We supply teaching and process laboratories that boil, reflux and distil in 10 L glass flasks where flames are banned.
We want our own electric heating mantle for these flasks, with the power control built in.

1. It takes a standard 10 L round-bottom flask: bulb 279 mm nominal, never over 285 mm, 120 N when full. The flask is lowered in from above. The mantle surrounds the bulb's lower half; the user's stand holds the neck.
2. It brings 10 L of water from 20 °C to the boil within 90 minutes.
3. Supply is 230 V, 50 Hz, from CEE 7/3 sockets behind 30 mA residual-current breakers, at 10 A or less. The plug may go in either way round.
4. Power is set steplessly with one hand, from 30 W or less up to full. The user can see that mains is present, and that it is heating.
5. If a flask boils dry at full power, heating stops by itself before the mantle is damaged.
6. Half a litre boiled over must not reach the controls.
7. After eight hours at full power in a 23 °C room, no outer housing surface exceeds 65 °C.
8. Touchable metal is earthed, at most 0.1 Ω to the plug's earth contact.
9. It fits a bay 450 mm wide and 480 mm deep, controls included and cord apart, and is at most 350 mm high.
10. Empty mass is at most 10 kg. It stands on a 10° slope with a full flask without tipping.
11. Rooms are at 5 to 40 °C. The outside is wiped with water or ethanol.
12. We expect 1,000 a year, at a works cost of 190 euros or less and no more than 15,000 euros of tooling.
13. The maker will be a general equipment firm with machining, sheet-metal work, welding, painting and assembly, and with outside suppliers for castings, mouldings, textiles, ceramics, electronics and standard parts.

**Design reasoning**

Heating 10 kg of water by 80 K takes 10 × 4.19 × 80 = 3.35 MJ. Over 90 minutes that is 620 W into the water. If only 60% of the heat gets there, I need about 1,030 W, so I choose 1,200 W. That draws 5.2 A, well inside the 10 A allowed, and asks for 230² / 1200 = 44 Ω.

The mechanical load is the 120 N flask, set down from above many times. With an 8.1 kg mantle, about 20 kg stands on the feet.

**A seat for bulbs that differ by 6 mm**

A metal bowl with a cast-in element would be robust. But bored for a 285 mm bulb, it touches a 279 mm one at a single spot, and puts 120 N on the glass there. I take a soft nest of knitted glass yarn instead, with the wire sewn behind it on a felt bed. Its seat has a radius of 142.5 mm and opens into a 10° flare, so the largest bulb still enters freely. A 279 mm bulb sits close at the bottom and looser at the sides, which slows the heat, so the boiling and dry-flask tests must be run with that size.

For the wire I compare two diameters of nickel-chromium. At 0.5 mm, 44 Ω is only 8 m long and each square centimetre must shed almost 10 W. At 0.8 mm and 2.2 Ω/m it is 20 m, with π × 0.08 × 2000 = 503 cm² of surface, or 2.4 W/cm². The thicker wire wins. It fills 31 turns at 6.5 mm pitch, each behind its own rib of the knit.

A plain spiral would end at the bottom, where every spill collects. I run the turns to and fro instead, with a return leg up the gap between the hairpins, so both ends leave near the rim.

Between knit and winding lies an earthed screen, as a nest wet from a spill would otherwise be live. It is stainless wire mesh 0.3 mm thick, knitted so that it takes the bowl's shape, and it reaches 15 mm above the top turn. Its nickel lead leaves midway between the winding's two ends and goes to the tray's earth screw.

Behind the winding come 6 mm of soft ceramic felt and a rigid fibre bowl 12 mm thick. Loose glass wool, about 25 mm at the bulb's widest line, fills the room to the shell. Under the bowl is a 17.5 mm floor of ceramic fibre board, cut only by a drain channel. All of it is light and stores little heat.

**Controls below, and the liquid kept away from them**

The regulator needs 12 mm of standoff, a 1.6 mm board and a 45 mm heat sink: 59 mm. In a box on the mantle's flank it would make the width 397 + 59 = 456 mm before the box has a wall, and the bay is 450 mm. In front, with 20 mm more for the knob, it would take 476 of the 480 mm of depth before walls and air. So it goes underneath. From the base floor to the tray above there are 78 mm, which leaves 19 mm of air over the heat sink. The flask's seat then lies 135 mm above the bench and the rim at 310 mm.

Controls under a boiling flask need a roof. The tray is a funnel: a well holding the insulating pad, a cone, and a flat brim 30 mm higher. Liquid soaks through the knit, leaves the bowl by an 8 mm drain, follows the pad's channel to a spout, and drops through a tube that ends 5 mm below the base. The spout dips 6 mm into that tube without touching it, so the upper half lifts off without undoing a pipe. Heater leads, the screen's earth lead and capillary cross the brim in closed grommets. The spill does end up on the bench, still hot; whether it needs a catch dish there is a question for the buyer.

**Carrying the flask with thin sheet**

The housing is a base pan, a shell and a top ring, all of 0.91 mm DC01 steel. They have about 0.58 m² of sheet. At 1.5 mm they would gain 0.58 × 0.59 × 7.85 = 2.7 kg and take the mantle to 10.8 kg, over the limit. Stainless would need no paint, but the cost aim favours powder-coated mild steel.

The top ring could be screwed on, with the heater dropped in from above. That puts screws and an open joint where flasks boil over. I spot-weld it instead. Its mouth is then 312 mm and the heater 348 mm across, so everything enters from below. A support ring welded in the shell has a 350 mm opening to let the heater through; the tray follows and hangs under that ring on five M3 screws. Flask, heater and tray together weigh up to 160 N, 32 N a screw, and the pull seats the clinch nuts on the ring. I estimate that the tray sags about 0.4 mm, still to be tested.

From there the load goes down the shell to a rolled bead, which stands on the base's rim. The shell has 0.6 mm of play a side in the base. Pushed fully to one side it leaves a 1.2 mm gap opposite, and the bead is 2.3 mm high, so it still bears. Five screws hold the two halves together and carry none of the flask's weight.

Four rubber feet of 7 kg each stand on a radius of 181 mm, which puts the tipping edge 128 mm from the axis.

**Power, and a dry flask**

A stepped switch can't give stepless power, and a cycling regulator gives full heat in bursts, which makes a flask bump. I use phase control: a triac, set by a potentiometer with 270° of travel. Its first 30° work a two-pole switch. The board's trigger parts and screw terminals aren't in the model yet. As the plug goes in either way round, live and neutral each have their own 8 A fuse. A red lamp ahead of the switch shows mains; a green one across the heater brightens with power. It is fed from behind the thermal cut-out, as across the regulator's output it would stay lit after that has opened.

As the level falls, the upper turns run dry first, so the thermal cut-out's probe lies behind them, 3 mm of felt away. It opens at 500 °C. I estimate 410 to 460 °C there at full power with a filled flask, so the margin may be as small as 40 K.

**Making 1,000 a year**

Drawing dies for a 395 mm pan would use up the tooling money. Spinning needs only chucks, so base, top ring, support ring and tray are spun; all but the top ring are then drilled in jigs. The shell is rolled and seam-welded, then its beads are spun. Spinning asks for round shapes, one thickness and generous corners. The tray is galvanised, so it needs no paint except round the brazed spout, where the torch destroys the zinc. Spout and drain tube are sawn from stainless tube and brazed in. The pad is routed from board, with dish and channel open from above. The bowl is formed wet over a former, so its wall is even and it opens upward. The heat sink is sawn from a finned section.

Potentiometer, lamps, fuse holders, cut-out, terminal block, feet, corded plug and knob are bought, and the holes follow their data sheets.

**Order of assembly**

First the support ring and top ring are welded to the shell, which is then coated. The screen is laid on the nest and the wire sewn on through it; felt, probe and bowl follow, and the hem is drawn over the bowl's rim and tied below it. The probe is sealed to its cut-out, so it must pass the tray and bowl before it is curved. With the shell upside down go in a felt rim strip, the heater, the wool and the tray, whose earth screw then takes the screen's lead. The base is fitted and wired separately. Then the leads are joined, the drum is lowered over the drain tube and screwed, and the knob goes on last.

**Check against the brief**

1. Flask: met for fit; the mouth is 312 mm and the nest reaches above the widest line of a 285 mm bulb. Lasting sag under 120 N is to be tested.
2. Boiling in 90 minutes: to be tested.
3. Supply: met, 5.2 A, with both cores fused and switched.
4. Control: stepless. The red lamp shows mains and the green one heating, as it goes dark when the cut-out opens. The start, about 10 W by estimate, is to be tested, and with it whether the green lamp can be seen there.
5. Dry flask: to be tested, and the cut-out's margin is a weak spot. It opens at 500 °C, while the nest's face is rated 450 °C. Both places must be measured together, and the probe moved or its set point changed if either gets too hot or the cut-out trips in normal use.
6. Spill: drained away from the controls; half a litre is to be tested. A flammable spill could catch fire on the winding, at about 600 °C. That stays open until the buyer says which liquids will be boiled.
7. Housing temperature: estimated at up to 54 °C; to be tested.
8. Earth: 1.5 m of 1 mm² core is about 0.03 Ω; the joints are to be tested. With the residual-current breaker alone, a hand on a wet nest could complete the circuit. The earthed screen between winding and knit gives that current its own way to earth, and the nest must still be dried before use. Whether leakage through the hot glass braid stays well below 30 mA has to be tested, as has the current that a hand on a soaked nest still draws.
9. Size: met, 397 mm wide, 422 mm deep over knob and cord bush, 310 mm high.
10. Mass: met, 8.1 kg. Tipping: met; even with all the mass at the bulb's centre, 275 mm up, it tips only at atan(128/275) = 25°. With the slope falling straight toward one foot, that foot carries slightly over 7 kg, its rating, which is a weak spot: feet with a higher rating must replace these.
11. Room and cleaning: the regulator at 40 °C and the finish under ethanol are to be tested.
12. Cost and tooling: not costed; both must be priced against the 190 and 15,000 euros before release. Spinning, painted mild steel, stock tube and bought controls serve them.
13. Maker: met for welding, painting, assembly and the fibre parts. Whether the sheet-metal shop can spin a 395 mm pan is to be confirmed.

design.py (build123d, millimetres) builds the pieces and their assembly, and ends with product, the parts list, where each made piece names the folder of its shop programs. Its other words: bodies: what moves as one, the first standing still; joins: how the copies of a body hold; joints: a tree, each at 0 in the pose drawn; holds_by: the pair that keeps a setting, or hand, or load; flexible: thin and springy; cables: drawn only; order: each copy with the way it comes from, and how far; show: about six seconds of the product at work; in_place: wound, tied or threaded where it sits; carries: the load of its use; yearly: how many are made in a year; spec: the ratings, loads, sizes and flows of such a product. Part 1 of 2:

FILE: design.py
"""Heating mantle for a 10 L round-bottom flask, 230 V 1200 W."""
from math import asin, cos, degrees, radians, sin, sqrt, tan

from build123d import *


# Housing; angles run from the middle of the panel toward the right
BODY_R, HEIGHT, SHEET, CORNER = 197.5, 310, 0.91, 3
FOOT_H, FOOT_D, FOOT_TIP, FOOT_SEAT, FOOT_R, FOOT_ANGLE = 15, 18, 15, 4.2, 181, 35
FLOOR_Z, BASE_TOP = FOOT_H + SHEET, 94
MOUTH_R, SKIRT, LIP, LIP_EDGE = 158.5, 18, 10, 156
LAP, TURN_IN, BASE_PLAY, RING_PLAY = 15, 3.5, 0.6, 0.1  # the shell's ends inside base and ring
SHELL_R = BODY_R - SHEET - BASE_PLAY
SHELL_LOW, SHELL_TOP = BASE_TOP - LAP, HEIGHT - SKIRT + LAP
RING_R = SHELL_R + RING_PLAY + SHEET
BEAD_ROOT, BEAD_CREST, BEAD_FLANK = 1, 3, 65
BEAD_W = 2 * (BEAD_ROOT + BEAD_CREST) * sin(radians(BEAD_FLANK))
BEAD_H = (BEAD_ROOT + BEAD_CREST) * (1 - cos(radians(BEAD_FLANK)))
SCREW_Z, SCREW_ANGLES = 88, range(0, 360, 72)
M3_CLEAR, M3_WIDE, M4_CLEAR = 3.4, 4, 4.5
CLINCH_D, CLINCH_HOLE = 6.3, 4.2  # M3 nuts, flush with the far face of their sheet
DRAIN, SPOUT_D, SPOUT_L, TUBE_D, TUBE_WALL, TUBE_LOW, TUBE_L = 8, 12.7, 12, 19.05, 0.9, 10, 79  # spills leave under the base
SPOUT_HOLE, TUBE_HOLE = 12.8, 19.2
VENT, VENT_PITCH, VENT_X = 6, 14, 100  # to both sides of the board

# Panel
PANEL_Z, LAMP_ANGLE = 48.5, 16
LABEL_W, LABEL_H, LABEL_T, LABEL_CORNER = 230, 59, 0.25, 3
LABEL_R = BODY_R + LABEL_T
LAMP_D, LAMP_H, LENS_D, LAMP_BACK = 14.5, 5, 12, 30
BARREL, BARREL_HOLE = 12, 12.2  # M12 threads of lamps and fuse holder
FUSE_ANGLES, FUSE_BACK, CORD_D = (205, 193), 30, 7.2  # a fuse in each core, as the plug goes in either way round
GRIP_HOLE, GRIP_FLATS = 12.7, 11.4  # double-D holes of cord grip and fuse holders
PLUG_R, PLUG_NOSE, PLUG_COLLAR, PLUG_L = 19.75, 17.5, 21.5, 62
POT_D, POT_BACK, BUSH, BUSH_L, BUSH_HOLE, TAB_X, TAB_HOLE = 24, 20, 8, 8, 8.3, 11.5, 3
POT_WASHER, LAMP_WASHER, LAMP_WASHER_T = 15, 20.5, 1  # toothed washers on bare lands earth the bush and the bezels
SHAFT, SHAFT_L, SPLINES = 6, 20, 18  # 6 mm knurled, split shaft
KNOB_SKIRT, KNOB_ROOT, KNOB_FACE, KNOB_H, KNOB_WALL, KNOB_STEP, FLUTES = 25, 19, 15.5, 18, 2, 3.5, 12
TURN, CLICK = 270, 30  # the power rises from about 10 W at the click to full at the end

# Nest: a seat for the 279 bulb of a DIN 12347 flask and others up to 285, flaring to the mouth
SEAT_R, DEPTH, FLARE = 142.5, 175, 10
SEAT_Z = HEIGHT - DEPTH + SEAT_R
SEAT_ARC = SEAT_R * radians(90 - FLARE)
RIB_PITCH, RIB_H, RIB_BACK, FINE_RIB, RIBS, KNIT, SHOULDER, SHOULDER_R = 6.5, 1.2, 0.8, 0.4, 37, 1.5, 7, 154.5
RIB_SHAPE = [(0.15, 0), (0.5, 1), (0.85, 0)]  # shares of pitch and height
GORES, STITCH_W, STITCH_DEPTH, STITCH_ROWS = 40, 2, 0.55, (18, 5, 18, 10)  # the rib at which each line of stitches in a gore begins
BRIM_Z = HEIGHT - LIP
HEM, HEM_CORNER, HEM_EDGE, DRAW_CORD = 17, 4, 174, 2  # the hem is tied under the bowl's flared rim
FELT_W, FELT_H = 12, LIP - SHEET  # a strip 12 high, squeezed between the ring's top and the bowl's rim

# Heater: 20 m of wire give 44 ohms
WIRE, SLEEVE, SLEEVE_BORE = 0.8, 2, 0.85
FIRST_TURN, TURNS, TURN_GAP, TAIL_BEND, TAIL_ANGLE = 4, 31, 11, 3, 9
LINER, BOWL_WALL, LEAD_HOLE = 6, 12, 4
PAD_R, PAD_T, PAD_FLOOR, CHANNEL = 87.5, 40, 17.5, 12.7
SCREEN, SCREEN_ROOM = 0.3, 0.5  # earthed mesh between knit and winding
SCREEN_DEPTH = RIB_BACK + KNIT + 0.05
WIRE_DEPTH = RIB_BACK + KNIT + SCREEN_ROOM + SLEEVE / 2
LINER_DEPTH = WIRE_DEPTH + SLEEVE / 2
BOWL_DEPTH = LINER_DEPTH + LINER
BOWL_BACK, BOWL_TOP = BOWL_DEPTH + BOWL_WALL, BRIM_Z - KNIT - LINER
BULB_D, BULB_Z, BULB_ANGLE, BULB_ARC = 3, 260, 168, 40  # behind the upper turns, which run dry first

# Tray: a funnel with a well for the pad; the fittings hang under its brim
TRAY_Z = HEIGHT - DEPTH - BOWL_BACK - PAD_FLOOR
TRAY_T, TRAY_RISE, TRAY_CONE, TRAY_R, TRAY_CORNER = 1.21, 30, 130, 186.5, 4
WELL = [(90, 0), (95, 10)]  # radius and rise of its wall's foot and top
LEDGE_Z, LEDGE_R, LEDGE_EDGE, LEDGE_NUT_R = TRAY_Z + TRAY_RISE, SHELL_R - SHEET - RING_PLAY, 175, 181
FITTING_R, CUT_OUT_PITCH, BLOCK_PITCH, POLE_PITCH, GROMMET_HOLE = 152, 54, 30, 11, 8
EAR_T, BLOCK_EAR, WASHER_T, NUT_H, LUG_T, STUD_L, STUD_FLANGE = 0.8, 3, 0.8, 3.2, 0.75, 8, 1

# Regulator
BOARD_L, BOARD_W, BOARD_T, BOARD_Y, STANDOFF, BOARD_HOLE = 110, 80, 1.6, -85, 12, 3.2
BOARD_HOLES = [(x, y) for x in (-49, 49) for y in (-34, 34)]
SINK_W, SINK_D, SINK_H, SPINE, FIN, FINS, SINK_Y, SINK_PITCH, SINK_TAP = 50, 24, 45, 6, 2, 8, 12, 32, 7
SINK_HOLES = [(x, SINK_Y + SPINE / 2) for x in (-SINK_PITCH / 2, SINK_PITCH / 2)]
TRIAC_Z, TRIAC_TAB, LEG_PITCH, LEG_Y, LEG_HOLE = 21, 1.3, 5.08, 5.5, 1.1
LEG_HOLES = [(k * LEG_PITCH, SINK_Y - LEG_Y) for k in (-1, 0, 1)]
TERMINAL_PITCH, TERMINAL_HOLE = 10, 1.3
TERMINALS = {"mains": Location((-48, -15), -90), "heater": Location((48, -15), 90), "pot": Location((31, -33), 0), "lamp": Location((48, 13), 90)}

UP, DOWN = (Align.CENTER, Align.CENTER, Align.MIN), (Align.CENTER, Align.CENTER, Align.MAX)


def on_wall(angle, z, r=BODY_R):
    """A place on the round wall, with z outward and y up."""
    return Rot(0, 0, angle) * Pos(0, -r, z) * Rot(90, 0, 0)


def under_tray(angle, r=FITTING_R):
    """A place under the tray's brim, with z downward and y outward."""
    return Rot(0, 0, angle) * Pos(0, -r, LEDGE_Z - TRAY_T) * Rot(180, 0, 0)


def seat(run, depth=0):
    """Radius and height at a run up the nest from its lowest point, and a depth behind its face."""
    slope, straight = min(run, SEAT_ARC) / SEAT_R, max(run - SEAT_ARC, 0)
    return ((SEAT_R + depth) * sin(slope) + straight * cos(slope), SEAT_Z - (SEAT_R + depth) * cos(slope) + straight * sin(slope))


def flare(depth, z):
    """Radius and height on the nest's flare, at a depth behind its face."""
    return (SEAT_R + depth) / cos(radians(FLARE)) + (z - SEAT_Z) * tan(radians(FLARE)), z


def behind_wall(angle, width, z=PANEL_Z, r=BODY_R):
    """The place of a nut or washer whose edges bear on the inside of a wall."""
    return on_wall(angle, z, sqrt((r - SHEET) ** 2 - (width / 2) ** 2)) * Rot(180, 0, 0)


CORD_AT = flare(BOWL_BACK + KNIT + DRAW_CORD / 2, BRIM_Z - HEM)
FIRST_RUN = (FIRST_TURN + 0.5) * RIB_PITCH
BULB = on_wall(BULB_ANGLE, BULB_Z, flare(BOWL_DEPTH - BULB_D / 2, BULB_Z)[0])
FEET = [Rot(0, 0, FOOT_ANGLE + a) * Pos(0, -FOOT_R, FOOT_H) for a in range(0, 360, 90)]
HOUSING_SCREWS = [on_wall(a, SCREW_Z) for a in SCREW_ANGLES]
TRAY_SCREWS = [under_tray(a, LEDGE_NUT_R) for a in SCREW_ANGLES]
LAMPS = [on_wall(a, PANEL_Z, LABEL_R) for a in (-LAMP_ANGLE, LAMP_ANGLE)]
POT = behind_wall(0, POT_WASHER) * Pos(0, 0, WASHER_T) * Rot(180, 0, 0)
FUSES, GRIP = [on_wall(a, PANEL_Z) for a in FUSE_ANGLES], on_wall(180, PANEL_Z)
BOARD = Pos(0, BOARD_Y, FLOOR_Z + STANDOFF)
POSTS = [Pos(x, BOARD_Y + y, FLOOR_Z) for x, y in BOARD_HOLES]
SINK = BOARD * Pos(0, SINK_Y, BOARD_T)
VENTS = [Pos(x, BOARD_Y + k * VENT_PITCH, FOOT_H) for x in (-VENT_X, VENT_X) for k in range(-2, 3)]
CORD_EARTH, BASE_EARTH = Pos(45, 150, FLOOR_Z), Pos(110, 110, FLOOR_Z) * Rot(0, 0, -90)
SHELL_EARTH, TRAY_EARTH = on_wall(180, 111, SHELL_R - SHEET) * Rot(0, 180, 0), under_tray(235)
STUDS = [CORD_EARTH, BASE_EARTH, SHELL_EARTH]
# Ring terminals: the cord's earth alone on its stud, then base to shell, shell to tray and tray to screen
LUGS = [p * Pos(0, 0, STUD_FLANGE + WASHER_T) for p in STUDS]
LUGS += [LUGS[2] * Pos(0, 0, LUG_T) * Rot(0, 0, 180), TRAY_EARTH * Pos(0, 0, WASHER_T + NUT_H) * Rot(0, 0, 180)]
LUGS += [TRAY_EARTH * Pos(0, 0, WASHER_T + NUT_H + LUG_T) * Rot(0, 0, -90)]
CUT_OUT, BLOCK = under_tray(140), under_tray(202)
CUT_OUT_SCREWS = [CUT_OUT * Pos(k * CUT_OUT_PITCH / 2, 0) for k in (-1, 1)]
BLOCK_SCREWS = [BLOCK * Pos(k * BLOCK_PITCH / 2, 0) for k in (-1, 1)]
GROMMETS = [under_tray(a) for a in (180, 180 + TAIL_ANGLE, BULB_ANGLE, 215)]  # one for each heater lead, the capillary's and the screen's
PLUG = Pos(425, 191) * Rot(0, 0, -14) * Rot(0, -110, 0) * Pos(PLUG_R, 0, -PLUG_COLLAR)  # lies on its collar

# Drilled holes: diameter and places
POT_HOLES = [(BUSH_HOLE, [on_wall(0, PANEL_Z)]), (TAB_HOLE, [on_wall(0, PANEL_Z) * Pos(TAB_X, 0)])]
BASE_HOLES = [(M3_WIDE, HOUSING_SCREWS), *POT_HOLES, (BARREL_HOLE, LAMPS), (M4_CLEAR, FEET), (M3_CLEAR, POSTS), (VENT, VENTS)]
SHELL_HOLES = [(CLINCH_HOLE, [on_wall(a, SCREW_Z, SHELL_R) for a in SCREW_ANGLES])]
LEDGE_HOLES = [(CLINCH_HOLE, [p * Pos(0, 0, -TRAY_T) for p in TRAY_SCREWS])]
TRAY_HOLES = [(M3_WIDE, TRAY_SCREWS), (M4_CLEAR, [TRAY_EARTH]), (CLINCH_HOLE, CUT_OUT_SCREWS + BLOCK_SCREWS), (GROMMET_HOLE, GROMMETS)]

# Outer faces of the spun pieces, as radius and height
BASE_LINE = FilletPolyline((TUBE_HOLE / 2, FOOT_H), (BODY_R, FOOT_H), (BODY_R, BASE_TOP), radius=CORNER)
RING_LINE = FilletPolyline((RING_R, HEIGHT - SKIRT), (RING_R, HEIGHT), (MOUTH_R, HEIGHT), (LIP_EDGE, BRIM_Z + SHEET / 2), radius=CORNER)
TRAY_LINE = FilletPolyline([(r, TRAY_Z - TRAY_T + z) for r, z in ((SPOUT_HOLE / 2, 0), *WELL, (TRAY_CONE, TRAY_RISE), (TRAY_R, TRAY_RISE))], radius=TRAY_CORNER)
LEDGE_LINE = FilletPolyline((LEDGE_EDGE, LEDGE_Z), (LEDGE_R, LEDGE_Z), (LEDGE_R, LEDGE_Z + LAP), radius=TRAY_CORNER)


def spun(line, thickness):
    """A round sheet piece; the metal lies to the left of the line."""
    with BuildPart() as piece:
        with BuildSketch(Plane.XZ):
            with BuildLine():
                add(line)
                offset(amount=thickness, side=Side.LEFT)
            make_face()
        revolve()
    return piece.part


def drilled(blank, holes, reach=3):
    with BuildPart() as piece:
        add(blank)
        for d, places in holes:
            with Locations(*places):
                Cylinder(d / 2, 2 * reach, mode=Mode.SUBTRACT)
    return piece.part


def make_base_pan():
    with BuildPart() as pan:
        add(drilled(spun(BASE_LINE, SHEET), BASE_HOLES))
        with BuildSketch(GRIP, *FUSES):
            Circle(GRIP_HOLE / 2)
            Rectangle(GRIP_HOLE, GRIP_FLATS, mode=Mode.INTERSECT)
        extrude(amount=3, both=True, mode=Mode.SUBTRACT)
    return pan.part


def make_top_ring():
    return spun(RING_LINE, SHEET)


def make_tray():
    return drilled(spun(TRAY_LINE, TRAY_T), TRAY_HOLES)


def shell_line():
    # The rims of base and ring stop against the flanks of the beads
    lower = BASE_TOP - BEAD_W / 2 + sqrt(BEAD_CREST ** 2 - (BEAD_CREST - BEAD_H + BASE_PLAY) ** 2)
    upper = HEIGHT - SKIRT + sqrt(BEAD_ROOT ** 2 - (BEAD_ROOT - RING_PLAY) ** 2) - BEAD_W
    with BuildLine() as wall:
        edge = Line((SHELL_R - TURN_IN, SHELL_LOW), (SHELL_R - CORNER, SHELL_LOW))
        at = JernArc(edge @ 1, edge % 1, CORNER, 90) @ 1  # leads into the base
        for z in (lower, upper):
            edge = Line(at, (SHELL_R, z))
            for radius, angle in ((BEAD_ROOT, -BEAD_FLANK), (BEAD_CREST, 2 * BEAD_FLANK), (BEAD_ROOT, -BEAD_FLANK)):
                edge = JernArc(edge @ 1, edge % 1, radius, angle)
            at = edge @ 1
        Line(at, (SHELL_R, SHELL_TOP))
    return wall.wire()


def make_shell():
    return drilled(spun(shell_line(), SHEET), SHELL_HOLES)


def make_support_ring():  # carries the tray and closes the wool's room round it
    return drilled(spun(LEDGE_LINE, TRAY_T), LEDGE_HOLES)


def make_spout():
    return turned(SPOUT_D - 2 * TUBE_WALL, (SPOUT_D, -SPOUT_L, 0))


def make_drain_tube():  # the spout dips into it
    return turned(TUBE_D - 2 * TUBE_WALL, (TUBE_D, 0, TUBE_L))


def nest_face(depth, rib=RIB_H, fine=FINE_RIB):
    """Points of the ribbed knit, at a depth behind its face, from the axis over the finely ribbed shoulder to the hem's edge."""
    ribs = [seat((k + along) * RIB_PITCH, depth + deep * rib) for k in range(RIBS) for along, deep in RIB_SHAPE]
    bends = [((SHOULDER_R, BRIM_Z - SHOULDER), SHOULDER - depth - k % 2 * fine, a) for k, a in enumerate(range(180, 89, -15))]
    bends += [(flare(BOWL_BACK + KNIT - HEM_CORNER, BRIM_Z - HEM_CORNER), HEM_CORNER - depth, a) for a in range(90, -FLARE - 1, -25)]
    bends += [(CORD_AT, DRAW_CORD / 2 + depth, a) for a in range(180 - FLARE, 271, 25)]
    rim = [(r + reach * cos(radians(a)), z + reach * sin(radians(a))) for (r, z), reach, a in bends]
    return [seat(0, depth), *ribs, *rim, (HEM_EDGE, rim[-1][1])]


def knitted(outline, mode):
    """A round body with lines of stitches across its ribs, as a ring of like gores."""
    with BuildPart() as gore:
        with BuildSketch(Plane.XZ):
            Polygon(*outline, align=None)
        revolve(revolution_arc=360 / GORES)
        for k, first in enumerate(STITCH_ROWS):
            runs = [rib * RIB_PITCH for rib in range(first, RIBS + 1)]
            with BuildSketch(Plane.XZ.rotated((0, 0, (k + 0.5) * 360 / GORES / len(STITCH_ROWS)))):
                Polygon(*[seat(run, (RIB_H + KNIT) / 2) for run in runs], *[seat(run, STITCH_DEPTH) for run in runs[::-1]], align=None)
            extrude(amount=STITCH_W / 2, both=True, mode=mode)
    sides = gore.faces().filter_by(lambda face: face.geom_type == GeomType.PLANE and abs(face.normal_at().Z) < 0.01).sort_by(SortBy.AREA)[-2:]
    skin = Shell(gore.faces() - sides)
    return Solid(Shell([face for place in PolarLocations(0, GORES) for face in (place * skin).faces()]))


def make_nest():
    # The eyes between the stitches are blind
    return knitted(nest_face(KNIT, RIB_BACK, 0) + nest_face(0)[::-1], Mode.ADD)


def element_path():
    """Turns that run to and fro down the knit, and a return leg up the gap between their hairpins: both ends lie at the rim, above a spill."""
    def at(run, angle=0, depth=WIRE_DEPTH):
        r, z = seat(run, depth)
        return Vector(r * sin(angle), r * cos(angle), z)

    top, out, angle = FIRST_RUN + (TURNS - 1) * RIB_PITCH, WIRE_DEPTH + TAIL_BEND, -radians(TAIL_ANGLE)
    start = at(top, angle, out) + Vector(cos(angle), -sin(angle)) * TAIL_BEND
    edges = [Edge.make_tangent_arc(start, at(top, angle) - at(top, angle, out), at(top, angle))]

    def arc_to(end):
        edges.append(Edge.make_tangent_arc(edges[-1] @ 1, edges[-1] % 1, end))

    for k in range(TURNS - 1):
        run = top - k * RIB_PITCH
        angle = asin(TURN_GAP / at(run - RIB_PITCH).Y) * (-1 if k % 2 else 1)
        arc_to(at(run, angle))
        arc_to(at(run - RIB_PITCH, angle))
    aside = Vector(TAIL_BEND, 0)
    arc_to(at(FIRST_RUN))
    arc_to(at(FIRST_RUN + TAIL_BEND) - aside)
    arc_to(at(SEAT_ARC) - aside)
    edges.append(Edge.make_line(edges[-1] @ 1, edges[-1] @ 1 + edges[-1] % 1 * (top - TAIL_BEND - SEAT_ARC)))
    arc_to(at(top, 0, out) - aside)
    return edges


TAILS = [element_path()[-1] @ 1, element_path()[0] @ 0]
LEADS = [*[Plane(tail, z_dir=(tail.X, tail.Y, 0)).location for tail in TAILS], BULB]  # z points out through the bowl
LEADS += [on_wall(180 + TAIL_ANGLE / 2, TAILS[0].Z, TAILS[0].Y)]  # the screen's, midway between the winding's ends
BOWL_HOLES = [(LEAD_HOLE, [p * Pos(0, 0, (LINER + BOWL_WALL) / 2) for p in LEADS])]


def make_element():
    path = element_path()
    with BuildPart() as element:
        with BuildSketch(Plane(path[0] @ 0, (1, 0, 0), path[0] % 0)):
            RegularPolygon(WIRE / 2, 8, major_radius=False)  # the round wire has eight sides
        sweep(path=Wire(path), clean=False)
    return element.part


def make_sleeve():
    path = element_path()
    with BuildPart() as sleeve:
        with BuildSketch(Plane(path[0] @ 0, (1, 0, 0), path[0] % 0)):
            RegularPolygon(SLEEVE / 2, 8, major_radius=False)  # the round braid has eight sides and a seam
            RegularPolygon(SLEEVE_BORE / 2, 8, mode=Mode.SUBTRACT)
            Rectangle(SLEEVE, 0.05, align=(Align.MIN, Align.CENTER), mode=Mode.SUBTRACT)
        sweep(path=Wire(path), clean=False)
    return sleeve.part


def seat_section(depth, rim=BOWL_TOP):
    """Half section of all that lies inside a depth behind the nest's face, up to a height."""
    low, side = seat(0, depth), seat(SEAT_ARC, depth)
    with BuildSketch() as section:
        with BuildLine():
            CenterArc((0, SEAT_Z), SEAT_R + depth, -90, 90 - FLARE)
            Polyline(side, flare(depth, rim), (0, rim), low)
        make_face()
        split(bisect_by=Plane.YZ.offset(DRAIN / 2))
    return section.sketch


def tray_section():
    """Half section of the room over the tray."""
    face = Wire(TRAY_LINE.edges()).offset_2d(TRAY_T, side=Side.LEFT, closed=False)
    centre, rim = sorted((face @ 0, face @ 1), key=lambda p: p.X)
    with BuildSketch() as section:
        with BuildLine():
            add(face)
            Polyline(rim, (rim.X, SHELL_TOP), (centre.X, SHELL_TOP), centre)
        make_face()
    return section.sketch


def make_bowl():
    with BuildPart() as bowl:
        with BuildSketch(Plane.XZ):
            add(seat_section(BOWL_BACK))
            add(seat_section(BOWL_DEPTH), mode=Mode.SUBTRACT)
        revolve()
    return drilled(bowl.part, BOWL_HOLES, BOWL_WALL)


def make_screen():  # drawn as a sheet, without its meshes
    top = BRIM_Z - SHOULDER
    with BuildPart() as screen:
        with BuildSketch(Plane.XZ):
            add(seat_section(SCREEN_DEPTH + SCREEN, top))
            add(seat_section(SCREEN_DEPTH, top), mode=Mode.SUBTRACT)
        revolve()
    return screen.part


def make_pad():  # cradles the bowl in the tray's well
    with BuildPart() as pad:
        Cylinder(PAD_R, PAD_T, align=UP)
        with Locations((0, 0, SEAT_Z - TRAY_Z)):
            Sphere(SEAT_R + BOWL_BACK, mode=Mode.SUBTRACT)
        with BuildSketch():  # the bowl's drain, and the way from the well's edge to the spout
            SlotArc(Edge.make_line((0, 0), (0, -PAD_R)), CHANNEL)
        extrude(amount=PAD_T, mode=Mode.SUBTRACT)
    return pad.part


def make_bulb(d=BULB_D):  # curved to the bowl
    with BuildPart() as bulb:
        with BuildSketch(BULB * Rot(0, 90, 0)):
            Circle(d / 2)
        revolve(axis=-Axis.Z, revolution_arc=BULB_ARC)
    return bulb.part


def make_liner():  # soft bed of the winding, laid in gores and folded over the bowl's rim
    top = BRIM_Z - KNIT
    with BuildPart() as liner:
        with BuildSketch(Plane.XZ) as section:
            add(seat_section(BOWL_DEPTH))
            Polygon((SEAT_R, BOWL_TOP), flare(BOWL_BACK, BOWL_TOP), flare(BOWL_BACK, top), (SEAT_R, top), align=None)
            add(seat_section(LINER_DEPTH, top), mode=Mode.SUBTRACT)
            fillet(section.vertices().group_by(Axis.Y)[-1], HEM_CORNER)
        revolve()
        add(make_bulb(BULB_D + 0.2), mode=Mode.SUBTRACT)
    return drilled(liner.part, [(3 * TAIL_BEND, LEADS[:2]), (LEAD_HOLE, LEADS[3:])], LINER)


def make_draw_cord():
    r, z = CORD_AT
    with BuildPart() as cord:
        with Locations((0, 0, z)):
            Torus(r, DRAW_CORD / 2)
    return cord.part


def make_felt():  # lies behind the lip and presses the nest's brim on the bowl's rim
    with BuildPart() as felt:
        with BuildSketch(Plane.XZ):
            with Locations((MOUTH_R + SHEET, BRIM_Z)):
                RectangleRounded(FELT_W, FELT_H, CORNER, align=Align.MIN)
        revolve()
    return felt.part


def make_wool():  # loose fill, stuffed in through the support ring
    floor, hem, wall = LEDGE_Z + TRAY_T, BRIM_Z - HEM - DRAW_CORD - KNIT, LEDGE_R - 2 * TRAY_T
    with BuildPart() as wool:
        with BuildSketch(Plane.XZ):
            Rectangle(HEM_EDGE, hem, align=Align.MIN)
            add(tray_section(), mode=Mode.INTERSECT)
            Polygon((HEM_EDGE, floor), (wall - TRAY_CORNER, floor), (wall, floor + TRAY_CORNER), (wall, SHELL_TOP), (HEM_EDGE, SHELL_TOP), align=None)
            add(seat_section(BOWL_BACK), mode=Mode.SUBTRACT)
            Rectangle(PAD_R + CHANNEL, TRAY_Z + PAD_T, align=Align.MIN, mode=Mode.SUBTRACT)
        revolve()
    return drilled(wool.part, [(d + 5, places) for d, places in TRAY_HOLES], 11)


def make_label():
    half = degrees(LABEL_W / 2 / BODY_R)
    with BuildPart() as label:
        with BuildSketch(Plane.XZ.rotated((0, 0, -90 - half))):
            with Locations((BODY_R + LABEL_T / 2, PANEL_Z)):
                Rectangle(LABEL_T, LABEL_H)
        revolve(revolution_arc=2 * half)
        fillet(label.edges().sort_by(SortBy.LENGTH)[:4], LABEL_CORNER)
    return drilled(label.part, [(BARREL_HOLE, LAMPS), (BUSH_HOLE, [on_wall(0, PANEL_Z)])])


def make_knob():
    skirt, root, face, roof, hub_z = KNOB_SKIRT / 2, KNOB_ROOT / 2, KNOB_FACE / 2, KNOB_H - KNOB_WALL, 8.5
    hub, lean = SHAFT / 2 + 1.3, degrees(asin((root - face) / (KNOB_H - KNOB_STEP)))
    with BuildPart() as knob:
        with Locations((0, 0, KNOB_STEP)):
            Cone(root, face, KNOB_H - KNOB_STEP, align=UP)
        fillet(knob.edges().sort_by(Axis.Z)[-1], 0.8)
        with PolarLocations(root + 1.15, FLUTES, start_angle=180 / FLUTES):
            with Locations(Pos(0, 0, KNOB_STEP) * Rot(0, -lean, 0)):
                Cylinder(1.5, 2 * KNOB_H, mode=Mode.SUBTRACT)
        with BuildSketch(Plane.XZ):  # skirt
            Polygon((0, 0), (skirt, 0), (skirt - 0.1, 2.5), (root + 0.5, KNOB_STEP), (0, KNOB_STEP), align=None)
        revolve()
        for z, reach, width in ((1, skirt - 0.5, 2.4), (KNOB_H - 1, face + 2, 1.6)):  # pointer
            with BuildSketch(Plane.XY.offset(z)):
                Rectangle(width, reach, align=(Align.CENTER, Align.MIN))
        loft()
        with BuildSketch(Plane.XZ) as hollow:  # cored round the hub, with room for the nut
            Polygon((0, 0), (root - 1.3, 0), (face - 1.6, roof), (hub + 0.2, roof), (hub, hub_z), (0, hub_z), align=None)
            fillet(hollow.vertices().group_by(Axis.Y)[-1], 0.6)
        revolve(mode=Mode.SUBTRACT)
        with BuildSketch(Plane.XY.offset(hub_z)):  # seat of the 6 mm, 18-tooth shaft: it closes the split by 0.04, and the splines lie free in the grooves
            Circle(SHAFT / 2 - 0.02)
            with PolarLocations(SHAFT / 2, SPLINES, start_angle=180 / SPLINES):
                Rectangle(0.4, 0.3, mode=Mode.SUBTRACT)
        extrude(amount=roof - hub_z, mode=Mode.SUBTRACT)
    return knob.part


def sink_section():
    with BuildSketch() as section:
        Rectangle(SINK_W, SPINE, align=(Align.CENTER, Align.MIN))
        with GridLocations((SINK_W - FIN) / (FINS - 1), 0, FINS, 1):
            Rectangle(FIN, SINK_D, align=(Align.CENTER, Align.MIN))
        fillet(section.vertices(), 0.6)
    return section.sketch


def make_heat_sink():
    with BuildPart() as sink:
        extrude(sink_section(), SINK_H)
        with Locations(*[(x, SPINE / 2) for x, _ in SINK_HOLES]):  # M3, for the board
            Hole(1.5, SINK_TAP)
            Hole(1.25, SINK_TAP + 2)
        with Locations(Pos(0, 0, TRIAC_Z) * Rot(90, 0, 0)):  # M3, for the triac
            Hole(1.5)
    return sink.part


def make_board():
    with BuildPart() as board:
        Box(BOARD_L, BOARD_W, BOARD_T, align=UP)
        with Locations(*BOARD_HOLES, *SINK_HOLES):
            Hole(BOARD_HOLE / 2)
        with Locations(*LEG_HOLES):
            Hole(LEG_HOLE / 2)
        with Locations(*TERMINALS.values()), GridLocations(TERMINAL_PITCH, 0, 2, 1):
            Hole(TERMINAL_HOLE / 2)
    return board.part


# Bought pieces
def make_triac():  # TO-220, its legs spread and cranked away from the sink
    with BuildPart() as triac:
        with Locations((0, -TRIAC_TAB / 2, TRIAC_Z + 2.8)):
            Box(10, TRIAC_TAB, 15.5, align=DOWN)
        with Locations((0, -2.25, TRIAC_Z - 3.6)):
            Box(10, 4.5, 9.1, align=DOWN)
        for x, _ in LEG_HOLES:
            with BuildSketch(Pos(x, -LEG_Y, -3.5), Pos(x, -LEG_Y, 2), Pos(x / 2, -2.7, 6), Pos(x / 2, -2.7, 9)):
                Rectangle(0.8, 0.5)
            loft(ruled=True)
        with Locations(Pos(0, 0, TRIAC_Z) * Rot(90, 0, 0)):
            Hole(1.85)
    return triac.part


def make_screw(d, length, head, high):
    with BuildPart() as screw:
        Cylinder(head / 2, high, align=UP)
        fillet(screw.edges().sort_by(Axis.Z)[-1], 0.6 * high)
        Cylinder(d / 2, length, align=DOWN)
        chamfer(screw.edges().sort_by(Axis.Z)[0], 0.4)
        for plane in (Plane.XZ, Plane.YZ):  # cross recess
            with BuildSketch(plane):
                Polygon((-0.3 * head, high), (-0.6, 0.3 * high), (0.6, 0.3 * high), (0.3 * head, high), align=None)
            extrude(amount=0.4, both=True, mode=Mode.SUBTRACT)
    return screw.part


def make_nut(d, flats, high):
    with BuildPart() as nut:
        with BuildSketch():
            RegularPolygon(flats / 2, 6, major_radius=False, rotation=30)
            Circle(d / 2, mode=Mode.SUBTRACT)
        extrude(amount=high)
    return nut.part


def turned(bore, *steps):
    """A round bought piece from steps of diameter, lower and upper z."""
    with BuildPart() as piece:
        for d, low, high in steps:
            with Locations((0, 0, low)):
                Cylinder(d / 2, high - low, align=UP)
        if bore:
            Hole(bore / 2)
    return piece.part


def make_foot():
    with BuildPart() as foot:
        Cone(FOOT_TIP / 2, FOOT_D / 2, FOOT_H, align=DOWN)
        fillet(foot.edges().sort_by(Axis.Z)[0], 1.5)
        with Locations(Pos(0, 0, -FOOT_H) * Rot(180, 0, 0)):
            CounterBoreHole(2.15, 4.5, FOOT_H - FOOT_SEAT)
        add(make_foot_washer(), mode=Mode.SUBTRACT)
    return foot.part


def make_foot_washer():
    return turned(4.3, (10.6, -FOOT_SEAT, 1 - FOOT_SEAT))


def make_lamp():
    with BuildPart() as lamp:
        add(turned(0, (LAMP_D, 0, LAMP_H), (BARREL, 6 - LAMP_BACK, 0)))
        fillet(lamp.edges().sort_by(Axis.Z)[-1], 0.7)
        with Locations((0, 0, LAMP_H)):
            Hole(LENS_D / 2, 3)
        with Locations((-3, 0, -LAMP_BACK), (3, 0, -LAMP_BACK)):  # solder tags
            Box(0.5, 2.8, 6, align=UP)
    return lamp.part


def make_lens():
    with BuildPart() as lens:
        add(turned(0, (LENS_D, LAMP_H - 3, LAMP_H + 2.5)))
        fillet(lens.edges().sort_by(Axis.Z)[-1], 3.5)
    return lens.part


def make_pot():
    with BuildPart() as pot:
        add(turned(0, (POT_D, -POT_BACK, 0), (BUSH, 0, BUSH_L)))
        Cylinder(SHAFT / 2 + 0.05, BUSH_L, align=UP, mode=Mode.SUBTRACT)
        with Locations((TAB_X, 0)):  # locating tab
            Box(0.9, 2.4, 1.5, align=UP)
        with Locations(*[(x, -14, -3.5) for x in (-7.5, 0, 7.5)]):  # tags of the track
            Box(2.2, 16, 0.5)
        with Locations((0, 0, -POT_BACK)), GridLocations(12, 12, 2, 2):  # tags of the switch's two poles
            Box(0.8, 4.8, 7, align=DOWN)
    return pot.part


def make_pot_shaft():
    with BuildPart() as shaft:
        Cylinder(SHAFT / 2, SHAFT_L, align=UP)
        chamfer(shaft.edges().sort_by(Axis.Z)[-1], 0.4)
        with BuildSketch(Plane.XY.offset(SHAFT_L)):
            Rectangle(1, SHAFT)
            with PolarLocations(SHAFT / 2, SPLINES, start_angle=180 / SPLINES):
                Rectangle(0.5, 0.4)
        extrude(amount=-8, mode=Mode.SUBTRACT)
    return shaft.part


def make_fuse_holder():  # takes a 5 x 20 cartridge
    with BuildPart() as holder:
        add(turned(0, (13, 3, 10), (16, 0, 3), (BARREL, -10, 0), (10.5, 6 - FUSE_BACK, -10)))
        with GridLocations(0, GRIP_FLATS - 0.2 + 2, 1, 2):  # flats against turning
            Box(BARREL, 2, 10, align=DOWN, mode=Mode.SUBTRACT)
        with Locations((0, 0, 10)):
            Box(9, 1.2, 3, mode=Mode.SUBTRACT)
        with Locations((-3, 0, -FUSE_BACK), (3, 0, -FUSE_BACK)):
            Box(0.5, 4.8, 6, align=UP)
    return holder.part


def make_cord_grip():
    neck, tail = SHEET + 0.2, 9.9
    with BuildPart() as grip:
        Cylinder(GRIP_HOLE / 2 - 0.1, neck, align=DOWN)
        with Locations((0, 0, -neck)):  # the barb takes walls of 0.8 to 2.4 and is drawn close behind this one
            Cone(GRIP_HOLE / 2 - 0.9, GRIP_HOLE / 2 + 0.5, tail - neck, align=DOWN)
        Box(20, GRIP_FLATS - 0.2, 20, mode=Mode.INTERSECT)
        with BuildSketch():
            Circle(7.85)
            Rectangle(20, 13.8, mode=Mode.INTERSECT)
        extrude(amount=6.6)
        Hole(CORD_D / 2)
    return grip.part


def make_grommet():  # its skin is pierced and closes on the lead
    with BuildPart() as grommet:
        add(turned(1.5, (11, 0, 1.8), (GROMMET_HOLE, -TRAY_T, 0), (11, -TRAY_T - 1.8, -TRAY_T)))
        with Locations((0, 0, 1.8)):
            Hole(2.5, 4)
    return grommet.part


def make_lock_nut():
    with BuildPart() as nut:
        add(make_nut(4, 7, NUT_H))
        add(turned(4, (6.2, NUT_H, 5)))
    return nut.part


def make_plug():  # CEE 7/7
    with BuildPart() as plug:
        with BuildSketch(Plane.XZ):
            Polygon((0, 0), (18.4, 0), (18.4, PLUG_NOSE), (PLUG_R, PLUG_NOSE), (PLUG_R, PLUG_COLLAR), (9, 38), (6.5, 38), (4.5, PLUG_L), (0, PLUG_L), align=None)
        revolve()
        with GridLocations(0, 40, 1, 2):  # channels of the earth contacts
            Box(9, 9.6, PLUG_NOSE, align=UP, mode=Mode.SUBTRACT)
        with GridLocations(36.8, 0, 2, 1):  # guide grooves
            Box(5, 5.4, PLUG_NOSE, align=UP, mode=Mode.SUBTRACT)
        with Locations((0, 10)):
            Hole(2.6, 16)
    return plug.part


def make_plug_contacts():
    with BuildPart() as contacts:
        with GridLocations(19, 0, 2, 1):
            Cylinder(2.4, 19, align=DOWN)
        fillet(contacts.edges().group_by(Axis.Z)[0], 1.7)
        with GridLocations(0, 31.2, 1, 2):
            Box(5, 0.8, PLUG_NOSE, align=UP)
    return contacts.part


def make_cut_out():
    with BuildPart() as cut_out:
        with BuildSketch():
            SlotCenterToCenter(CUT_OUT_PITCH, 8)
            with GridLocations(CUT_OUT_PITCH, 0, 2, 1):
                Circle(M3_CLEAR / 2, mode=Mode.SUBTRACT)
        extrude(amount=EAR_T)
        Box(44, 36, 25, align=UP)
        with Locations((-8, -22, 18), (8, -22, 18)):  # tags
            Box(6.3, 9, 0.8)
    return cut_out.part


def make_block():
    with BuildPart() as block:
        Box(BLOCK_PITCH + 10, 18, BLOCK_EAR, align=UP)
        Box(2 * POLE_PITCH, 18, 16, align=UP)
        with GridLocations(BLOCK_PITCH, 0, 2, 1):
            Hole(M3_CLEAR / 2)
        with Locations((0, 0, 16)), GridLocations(POLE_PITCH, 9, 2, 2):  # wells of the clamp screws
            Hole(2.5, 4)
        with GridLocations(POLE_PITCH, 18, 2, 2), Locations(Pos(0, 0, 6) * Rot(90, 0, 0)):  # wire entries
            Hole(1.7, 3)
    return block.part


def make_ring_terminal():
    with BuildPart() as terminal:
        add(turned(4.3, (8, 0, LUG_T)))
        with Locations((5.5, 0)):
            Box(4, 2.8, LUG_T, align=UP)
        with Locations(Pos(10, 0, 1.7) * Rot(0, 90, 0)):
            Cylinder(1.65, 7)
    return terminal.part

if __name__ == "__main__":
    m3_long, m4, m3 = make_screw(3, 10, 5.6, 2.4), make_screw(4, 12, 8, 3.1), make_screw(3, 6, 5.6, 2.4)
    nut, washer, terminal = make_nut(4, 7, NUT_H), turned(4.3, (8, 0, WASHER_T)), make_ring_terminal()
    grommet, foot, foot_washer, standoff = make_grommet(), make_foot(), make_foot_washer(), make_nut(3, 5.5, STANDOFF)
    lamp, lens, panel_nut = make_lamp(), make_lens(), make_nut(BARREL, 15, 2.5)
    holder, clinch_nut, lock_nut = make_fuse_holder(), turned(3, (CLINCH_D, 0, 1.5), (CLINCH_HOLE, -0.77, 0)), make_lock_nut()
    plain_washer, lamp_washer = turned(4.3, (9, 0, WASHER_T)), turned(12.5, (LAMP_WASHER, 0, LAMP_WASHER_T))
    behind_lamps = [behind_wall(a, LAMP_WASHER) for a in (-LAMP_ANGLE, LAMP_ANGLE)]
    stud, locked = turned(0, (5.5, 0, STUD_FLANGE), (4, 0, STUD_L)), [p * Pos(0, 0, LUG_T) for p in LUGS[:2] + LUGS[3::2]] + [TRAY_EARTH]
    flip, off = Rot(180, 0, 0), Rot(0, 0, TURN / 2)
    assembly = Compound(children=[
        Location() * make_base_pan(),  # Base pan-1
        Location() * make_shell(),  # Shell-1
        Location() * make_top_ring(),  # Top ring-1
        Location() * make_support_ring(),  # Support ring-1
        Location() * make_tray(),  # Tray-1
        Pos(0, 0, TRAY_Z) * make_spout(),  # Spout-1
        Pos(0, 0, TUBE_LOW) * make_drain_tube(),  # Drain tube-1
        *[p * Pos(0, 0, -TRAY_T) * flip * clinch_nut for p in CUT_OUT_SCREWS + BLOCK_SCREWS],  # Clinch nut
        *[p * Pos(0, 0, -2 * TRAY_T) * flip * clinch_nut for p in TRAY_SCREWS],  # Clinch nut
        *[behind_wall(a, CLINCH_D, SCREW_Z, SHELL_R) * clinch_nut for a in SCREW_ANGLES],  # Clinch nut
        Location() * make_nest(),  # Nest-1
        Location() * make_screen(),  # Screen-1
        Location() * make_element(),  # Heating element-1
        Location() * make_sleeve(),  # Glass sleeve-1
        Location() * make_felt(),  # Rim strip-1
        Location() * make_bowl(),  # Insulating bowl-1
        Pos(0, 0, TRAY_Z) * make_pad(),  # Insulating pad-1
        Location() * make_liner(),  # Liner-1
        Location() * make_draw_cord(),  # Draw cord-1
        Location() * make_wool(),  # Glass wool-1
        Location() * make_label(),  # Panel label-1
        POT * Pos(0, 0, SHAFT_L - KNOB_H + KNOB_WALL) * off * make_knob(),  # Knob-1
        POT * make_pot(),  # Potentiometer-1
        POT * off * make_pot_shaft(),  # Potentiometer shaft-1
        POT * turned(BUSH + 0.4, (POT_WASHER, 0, WASHER_T)),  # Bush washer-1
        on_wall(0, PANEL_Z, LABEL_R) * make_nut(BUSH, 11, 2.5),  # Potentiometer nut-1
        LAMPS[0] * lamp,  # Power lamp-1
        LAMPS[0] * lens,  # Red lens-1
        LAMPS[1] * lamp,  # Heat lamp-1
        LAMPS[1] * lens,  # Green lens-1
        *[p * holder for p in FUSES],  # Fuse holder
        *[p * lamp_washer for p in behind_lamps],  # Bezel washer
        *[p * Pos(0, 0, LAMP_WASHER_T) * panel_nut for p in behind_lamps],  # Panel nut
        *[behind_wall(a, 15) * panel_nut for a in FUSE_ANGLES],  # Panel nut
        GRIP * make_cord_grip(),  # Cord grip-1
        PLUG * make_plug(),  # Mains plug-1
        PLUG * make_plug_contacts(),  # Plug contacts-1
        BOARD * make_board(),  # Regulator board-1
        SINK * make_heat_sink(),  # Heat sink-1
        SINK * make_triac(),  # Triac-1
        *[p * standoff for p in POSTS],  # Standoff
        *[p * Pos(0, 0, -SHEET) * flip * m3 for p in POSTS],  # Screw M3
        *[p * Pos(0, 0, STANDOFF + BOARD_T) * m3 for p in POSTS],  # Screw M3
        *[BOARD * Pos(x, y) * flip * m3 for x, y in SINK_HOLES],  # Screw M3
        CUT_OUT * make_cut_out(),  # Thermal cut-out-1
        Location() * make_bulb(),  # Cut-out probe-1
        BLOCK * make_block(),  # Terminal block-1
        *[p * grommet for p in GROMMETS],  # Grommet
        *[p * m3_long for p in HOUSING_SCREWS],  # Housing screw
        *[p * m3_long for p in TRAY_SCREWS],  # Tray screw
        *[p * Pos(0, 0, EAR_T) * m3 for p in CUT_OUT_SCREWS],  # Screw M3
        *[p * Pos(0, 0, BLOCK_EAR) * m3 for p in BLOCK_SCREWS],  # Screw M3
        SINK * Pos(0, -TRIAC_TAB, TRIAC_Z) * Rot(90, 0, 0) * m3,  # Screw M3-15
        *[p * foot for p in FEET],  # Foot
        *[p * foot_washer for p in FEET],  # Foot washer
        *[p * Pos(0, 0, -FOOT_SEAT) * flip * m4 for p in FEET],  # Foot screw
        *[p * Pos(0, 0, SHEET) * lock_nut for p in FEET],  # Foot nut
        *[p * stud for p in STUDS],  # Earth stud
        TRAY_EARTH * Pos(0, 0, -TRAY_T) * flip * m4,  # Earth screw-1
        *[p * Pos(0, 0, STUD_FLANGE) * plain_washer for p in STUDS],  # Earth washer
        *[p * terminal for p in LUGS],  # Earth terminal
        *[p * washer for p in locked],  # Toothed washer
        *[p * Pos(0, 0, WASHER_T) * nut for p in locked],  # Earth nut
    ])


def point(place, x=0, y=0, z=0):
    return list((place * Pos(x, y, z)).position)


def way(place, x=0, y=0, z=1):
    return list((place * Pos(x, y, z)).position - place.position)


def to_board(name, k):
    """A wire's last points, into a pole of one of the board's screw terminals."""
    return [point(BOARD * TERMINALS[name], (k - 0.5) * TERMINAL_PITCH, y, BOARD_T + 3) for y in (-16, 0)]


def from_tag(place, x, back, y=0):
    """A wire's first points, away from a tag behind the wall."""
    return [point(place, x, y, -back - z) for z in (0, 8)]


def from_switch(x, y):
    return from_tag(POT, x, POT_BACK + 7, y)


def from_nest(k):
    """A lead's first points: out through the bowl, down the wool and through its grommet."""
    return [*[point(LEADS[k], z=z) for z in (0, 10, 20)], point(GROMMETS[k], 0, 26, -110), *[point(GROMMETS[k], z=z) for z in (-25, -6, 8)]]


def from_lug(k):
    """A wire's first points, out of a ring terminal's barrel."""
    return [point(LUGS[k], x, 0, z) for x, z in ((13.5, 1.7), (24, 5))]


def wire(d, colour, *points):
    return {"d": d, "finish": colour, "through": [["frame", list(p)] for p in points]}


def copies(name, first, last):
    return [f"{name}-{k}" for k in range(first, last + 1)]


def put(names, side, travel=40):
    return {"put": [names] if isinstance(names, str) else names, "from": side, "travel": travel}


def made(folder, material, finish):
    return {"folder": folder, "material": material, "finish": finish}


def bought(name, material, finish, grams, *threads):
    listed = [{"male": male, "d": d, "pitch": pitch, "from": [0, 0, a], "to": [0, 0, b]} for male, d, pitch, a, b in threads]
    return {"bought": name, "material": material, "finish": finish, "grams": grams, "threads": listed}


GREY, ABOVE, BELOW, FRONT, REAR = "#b9b9ba paint", [0, 0, 1], [0, 0, -1], [0, -1, 0], [0, 1, 0]
# The cord is PVC and its cores stay low in the base; the other coloured wires are silicone, 180 C
LIVE, NEUTRAL, EARTH, SIGNAL, GLASS = "brown plastic", "blue plastic", "green and yellow plastic", "black plastic", "white glass fibre"
POT_NAME = "rotary potentiometer 24 mm, 470k linear, splined shaft 20, M8, with two-pole mains switch 250 V 10 A"
WIRE_NAME = "resistance wire NiCr 80/20 0.8 in high-temperature glass braid, 750 C, 2.2 ohm/m, 20 m off the reel, 230 V 1200 W"
CUT_OUT_NAME = "capillary thermal cut-out, 500 C, opens when hot, 250 V 16 A, stainless probe 3 x 105, tube 500"
RED_NAME, GREEN_NAME = (f"neon pilot lamp 230 V 0.3 W with resistor, M12, domed {colour} lens" for colour in ("red", "green"))
PLUG_NAME, FOOT_NAME = "moulded earthed mains plug CEE 7/7, 250 V 10 A, on 3-core cord H05VV-F 3G1", "rubber foot 18 x 15, screw hole M4, 7 kg"
CORD_END = point(GRIP, z=-16)
KNOB_AT = point(POT, z=SHAFT_L - 4)

product = {
    "name": "Heating mantle for a 10 L round-bottom flask",
    "yearly": 1000,
    "pieces": {
        "Base pan": made("base_pan", "steel DC01", GREY),
        "Shell": made("shell", "steel DC01", GREY),
        "Top ring": made("top_ring", "steel DC01", GREY),
        "Support ring": made("support_ring", "steel DC01", GREY),
        "Spout": made("spout", "stainless steel 304", "stainless steel"),
        "Drain tube": made("drain_tube", "stainless steel 304", "stainless steel"),
        "Tray": made("tray", "galvanised steel DX51D", "zinc steel"),
        "Nest": made("nest", "fabric", "#e6cfae fabric"),  # knitted alkali-free glass yarn
        "Insulating bowl": made("bowl", "felt", "white ceramic"),  # aluminium silicate fibre felt, 1100 C, set rigid with silica binder
        "Insulating pad": made("pad", "ceramic fibre board", "white ceramic"),
        "Panel label": made("label", "polyester film", "#0062cc plastic"),
        "Heat sink": made("heat_sink", "aluminium 6063-T6", "black anodised aluminium"),
        "Regulator board": made("board", "FR4", "green plastic"),
        "Heating element": bought(WIRE_NAME, "nichrome", "stainless steel", 85) | {"flexible": True},
        "Glass sleeve": bought(WIRE_NAME, "fabric", "white fabric", 60),  # glass yarn
        "Screen": bought("knitted wire mesh, stainless steel 304, wire 0.15, rolled to 0.3, 0.2 m2", "fabric", "stainless steel", 25),  # steel wire, knitted like the nest
        "Liner": bought("needled ceramic fibre felt 6 mm, 128 kg/m3, 0.2 m2, 1100 C", "felt", "white fabric", 130),
        "Draw cord": bought("braided glass-fibre twine 2 mm, 1.3 m, 550 C", "fabric", "white fabric", 5),  # glass yarn
        "Rim strip": bought("self-adhesive needled glass-fibre felt strip 12 x 12, 1 m, 550 C", "glass fibre felt", "white fabric", 19),
        "Glass wool": bought("loose binder-free glass wool insulation, 64 kg/m3, 550 C", "glass wool", "#e8e0b0 plastic", 650),
        "Knob": bought("control knob for shaft 6 mm knurled 18T, 19 x 18, skirt 25, black", "ABS", "black plastic", 3),
        "Potentiometer": bought(POT_NAME, "zinc steel", "zinc steel", 28, (True, BUSH, 0.75, 1, BUSH_L)),
        "Potentiometer shaft": bought(POT_NAME, "aluminium", "aluminium", 1.5),
        "Potentiometer nut": bought("panel nut M8 x 0.75", "brass", "nickel", 1.2, (False, BUSH, 0.75, 0, 2.5)),
        "Bush washer": bought("toothed lock washer M8, DIN 6797 A", "spring steel", "zinc steel", 0.6),  # drawn without its teeth
        "Bezel washer": bought("toothed lock washer M12, DIN 6797 A", "spring steel", "zinc steel", 1.3),  # drawn without its teeth
        "Power lamp": bought(RED_NAME, "brass, nickel-plated", "chrome", 13, (True, BARREL, 1, 0, 6 - LAMP_BACK)),
        "Red lens": bought(RED_NAME, "PC", "#f02810 plastic", 0.4),
        "Heat lamp": bought(GREEN_NAME, "brass, nickel-plated", "chrome", 13, (True, BARREL, 1, 0, 6 - LAMP_BACK)),
        "Green lens": bought(GREEN_NAME, "PC", "#08b070 plastic", 0.4),
        "Fuse holder": bought("panel fuse holder M12 with two flats, with fuse 5 x 20, F 8 A 250 V", "bakelite", "black plastic", 7, (True, BARREL, 1, 0, -10)),
        "Panel nut": bought("panel nut M12 x 1", "brass", "nickel", 1.7, (False, BARREL, 1, 0, 2.5)),
        "Cord grip": bought("strain relief bushing, hole 12.7 x 11.4, round cord 7.2", "PA6", "black plastic", 1.6),
        "Mains plug": bought(PLUG_NAME, "PVC", "black plastic", 150),
        "Plug contacts": bought(PLUG_NAME, "brass, nickel plated", "nickel", 7),
        "Triac": bought("triac BTA16-600B, insulated TO-220, 5 W loss", "epoxy and copper", "black plastic", 2.3),
        "Standoff": bought("hexagon standoff M3 x 12, female-female, 5.5 across flats, brass", "brass", "brass", 2.1, (False, 3, 0.5, 0, STANDOFF)),
        "Thermal cut-out": bought(CUT_OUT_NAME, "steatite ceramic and steel", "zinc steel", 65),
        "Cut-out probe": bought(CUT_OUT_NAME, "stainless steel", "stainless steel", 5),
        "Terminal block": bought("ceramic terminal block, 2 poles, 2.5 mm2, 450 V, 24 A", "steatite ceramic", "white ceramic", 20),
        "Grommet": bought("silicone grommet, blind, for an 8 mm hole", "silicone", "black rubber", 0.5),
        "Foot": bought(FOOT_NAME, "rubber", "black rubber", 3.3),
        "Foot washer": bought(FOOT_NAME, "zinc steel", "zinc steel", 0.6),
        "Earth stud": bought("weld stud M4 x 8, ISO 13918 PT, steel 4.8, copper plated", "mild steel S235", "copper plated steel", 0.7, (True, 4, 0.7, 2, STUD_L)),
        "Toothed washer": bought("toothed lock washer M4, DIN 6797 A", "spring steel", "zinc steel", 0.2),  # drawn without its teeth
        "Earth terminal": bought("bare crimp ring terminal M4, 0.5-1.5 mm2", "copper, tinned", "tin", 0.6),
        "Clinch nut": bought("self-clinching nut M3, short shank, for sheet from 0.8, steel", "zinc steel", "zinc steel", 0.3, (False, 3, 0.5, 1.5, -0.77)),
        "Earth washer": {"bought": "ISO7089 M4"},
        "Housing screw": {"bought": "ISO7045 M3x10", "finish": "nickel"},
        "Tray screw": {"bought": "ISO7045 M3x10"},
        "Screw M3": {"bought": "ISO7045 M3x6"},
        "Foot screw": {"bought": "ISO7045 M4x12"},
        "Earth screw": {"bought": "ISO7045 M4x12"},
        "Foot nut": {"bought": "ISO10511 M4"},
        "Earth nut": {"bought": "ISO4032 M4"},
    },
    "bodies": {"frame": ["Base pan-1"], "knob": ["Knob-1", "Potentiometer shaft-1"]},
    "joins": [
        *[[name, "Shell-1", "weld"] for name in ("Top ring-1", "Support ring-1")],  # spot welds
        *[[f"Earth stud-{k}", on, "weld"] for k, on in enumerate(("Base pan-1", "Base pan-1", "Shell-1"), 1)],  # stud welds
        ["Spout-1", "Tray-1", "solder"], ["Drain tube-1", "Base pan-1", "solder"],  # torch-brazed with a fillet all round
        *[[f"Clinch nut-{k}", on, "press"] for k, on in enumerate(4 * ["Tray-1"] + 5 * ["Support ring-1"] + 5 * ["Shell-1"], 1)],
        ["Cord grip-1", "Base pan-1", "snap"],
        ["Screen-1", "Nest-1", "sew"], ["Glass sleeve-1", "Screen-1", "sew"],  # with glass thread, through mesh and knit
        ["Draw cord-1", "Nest-1", "tie"],
        ["Insulating bowl-1", "Insulating pad-1", "glue"], ["Insulating pad-1", "Tray-1", "glue"],  # silicate furnace cement, 1000 C
        ["Panel label-1", "Base pan-1", "glue"], ["Rim strip-1", "Top ring-1", "glue"],  # self-adhesive
        ["Knob-1", "Potentiometer shaft-1", "press"],
        ["Red lens-1", "Power lamp-1", "press"], ["Green lens-1", "Heat lamp-1", "press"],  # the lamps come so
        ["Triac-1", "Regulator board-1", "solder"],
    ],
    "joints": [{"name": "power", "type": "hinge", "on": "frame", "moves": "knob", "at": point(POT), "axis": REAR, "range": [0, TURN],
                "holds_by": ["Potentiometer shaft-1", "Potentiometer-1"]}],
    "cables": [
        # Mains cord and its cores, the earth core with the most slack; a third of the cord's 1.5 m is drawn
        wire(CORD_D, "black rubber", CORD_END, point(GRIP, z=5), point(GRIP, z=28), (35, 262, 42), (130, 262, 28), (232, 238, 15), (316, 218, 4.5), (360, 207, 4), point(PLUG, z=PLUG_L)),
        wire(2.5, LIVE, CORD_END, point(GRIP, 12, 6, -50), *from_tag(FUSES[0], -3, FUSE_BACK)[::-1]),
        wire(2.5, NEUTRAL, CORD_END, point(GRIP, 10, 0, -38), *from_tag(FUSES[1], -3, FUSE_BACK)[::-1]),
        wire(2.5, EARTH, CORD_END, point(GRIP, -6, -4, -40), (35, 95, 24), (72, 100, 22), (84, 148, 24), *from_lug(0)[::-1]),
        # Bonding; the four leads from base to drum have slack, so that the drum can be raised to connect them
        wire(2.5, EARTH, *from_lug(1), (122, 20, 24), (150, -5, 30), (170, 30, 40), (140, 105, 58), (60, 165, 95), *from_lug(2)[::-1]),
        wire(2.5, EARTH, *from_lug(3), (-55, 165, 98), (-90, 128, 100), *from_lug(4)[::-1]),
        # Both cores: fuse, switch, board; the push-on receptacles of all tags are left out
        wire(2.5, LIVE, *from_tag(FUSES[0], 3, FUSE_BACK), (-88, 40, 30), (-88, -90, 50), (-40, -140, 62), *from_switch(-6, 6)[::-1]),
        wire(2.5, NEUTRAL, *from_tag(FUSES[1], 3, FUSE_BACK), (-83, 40, 30), (-83, -88, 50), (-30, -134, 62), *from_switch(6, 6)[::-1]),
        wire(2.5, LIVE, *from_switch(-6, -6), (-30, -146, 36), (-68, -126, 33), *to_board("mains", 1)),
        wire(2.5, NEUTRAL, *from_switch(6, -6), (-26, -140, 30), (-76, -122, 28), *to_board("mains", 0)),
        # Heater: board, cut-out, terminal block, and nickel leads welded to the element's ends
        wire(2.5, LIVE, point(CUT_OUT, -8, -26, 18), point(CUT_OUT, -8, -40, 30), (120, 35, 44), (150, -40, 40), (115, -105, 36), *to_board("heater", 0)),
        wire(2.5, LIVE, point(CUT_OUT, 8, -26, 18), point(CUT_OUT, 14, -38, 28), point(BLOCK, -40, 14, 32), point(BLOCK, -POLE_PITCH / 2, 18, 8), point(BLOCK, -POLE_PITCH / 2, 6, 6)),
        wire(2.5, SIGNAL, point(BLOCK, POLE_PITCH / 2, 6, 6), point(BLOCK, POLE_PITCH / 2, 18, 8), point(BLOCK, 0, 10, 50), (95, 60, 36), (132, -35, 34), (105, -92, 34), *to_board("heater", 1)),
        *[wire(2, GLASS, *from_nest(k), point(GROMMETS[k], 8, -14, 22), point(BLOCK, x, -20, 10), point(BLOCK, x, -6, 6)) for k, x in enumerate((POLE_PITCH / 2, -POLE_PITCH / 2))],
        # The cut-out's capillary tube, without its spare coil
        wire(1.5, "stainless steel", *from_nest(2), point(CUT_OUT, 45, -12, 18), point(CUT_OUT, 22, -12, 15)),
        # The screen's earth: a nickel lead spot-welded to the mesh, marked green and yellow at its terminal
        wire(2, GLASS, point(LEADS[3], z=-4), *from_nest(3), point(TRAY_EARTH, -28, -36, 18), *from_lug(5)[::-1]),
        # Panel: track and lamps; the red one lies ahead of the switch, the green one behind the cut-out, with its return on the board
        *[wire(1.5, SIGNAL, point(POT, x, -21, -3.5), point(POT, x + 4, -20, -25), *to_board("pot", k)) for k, x in enumerate((0, 7.5))],
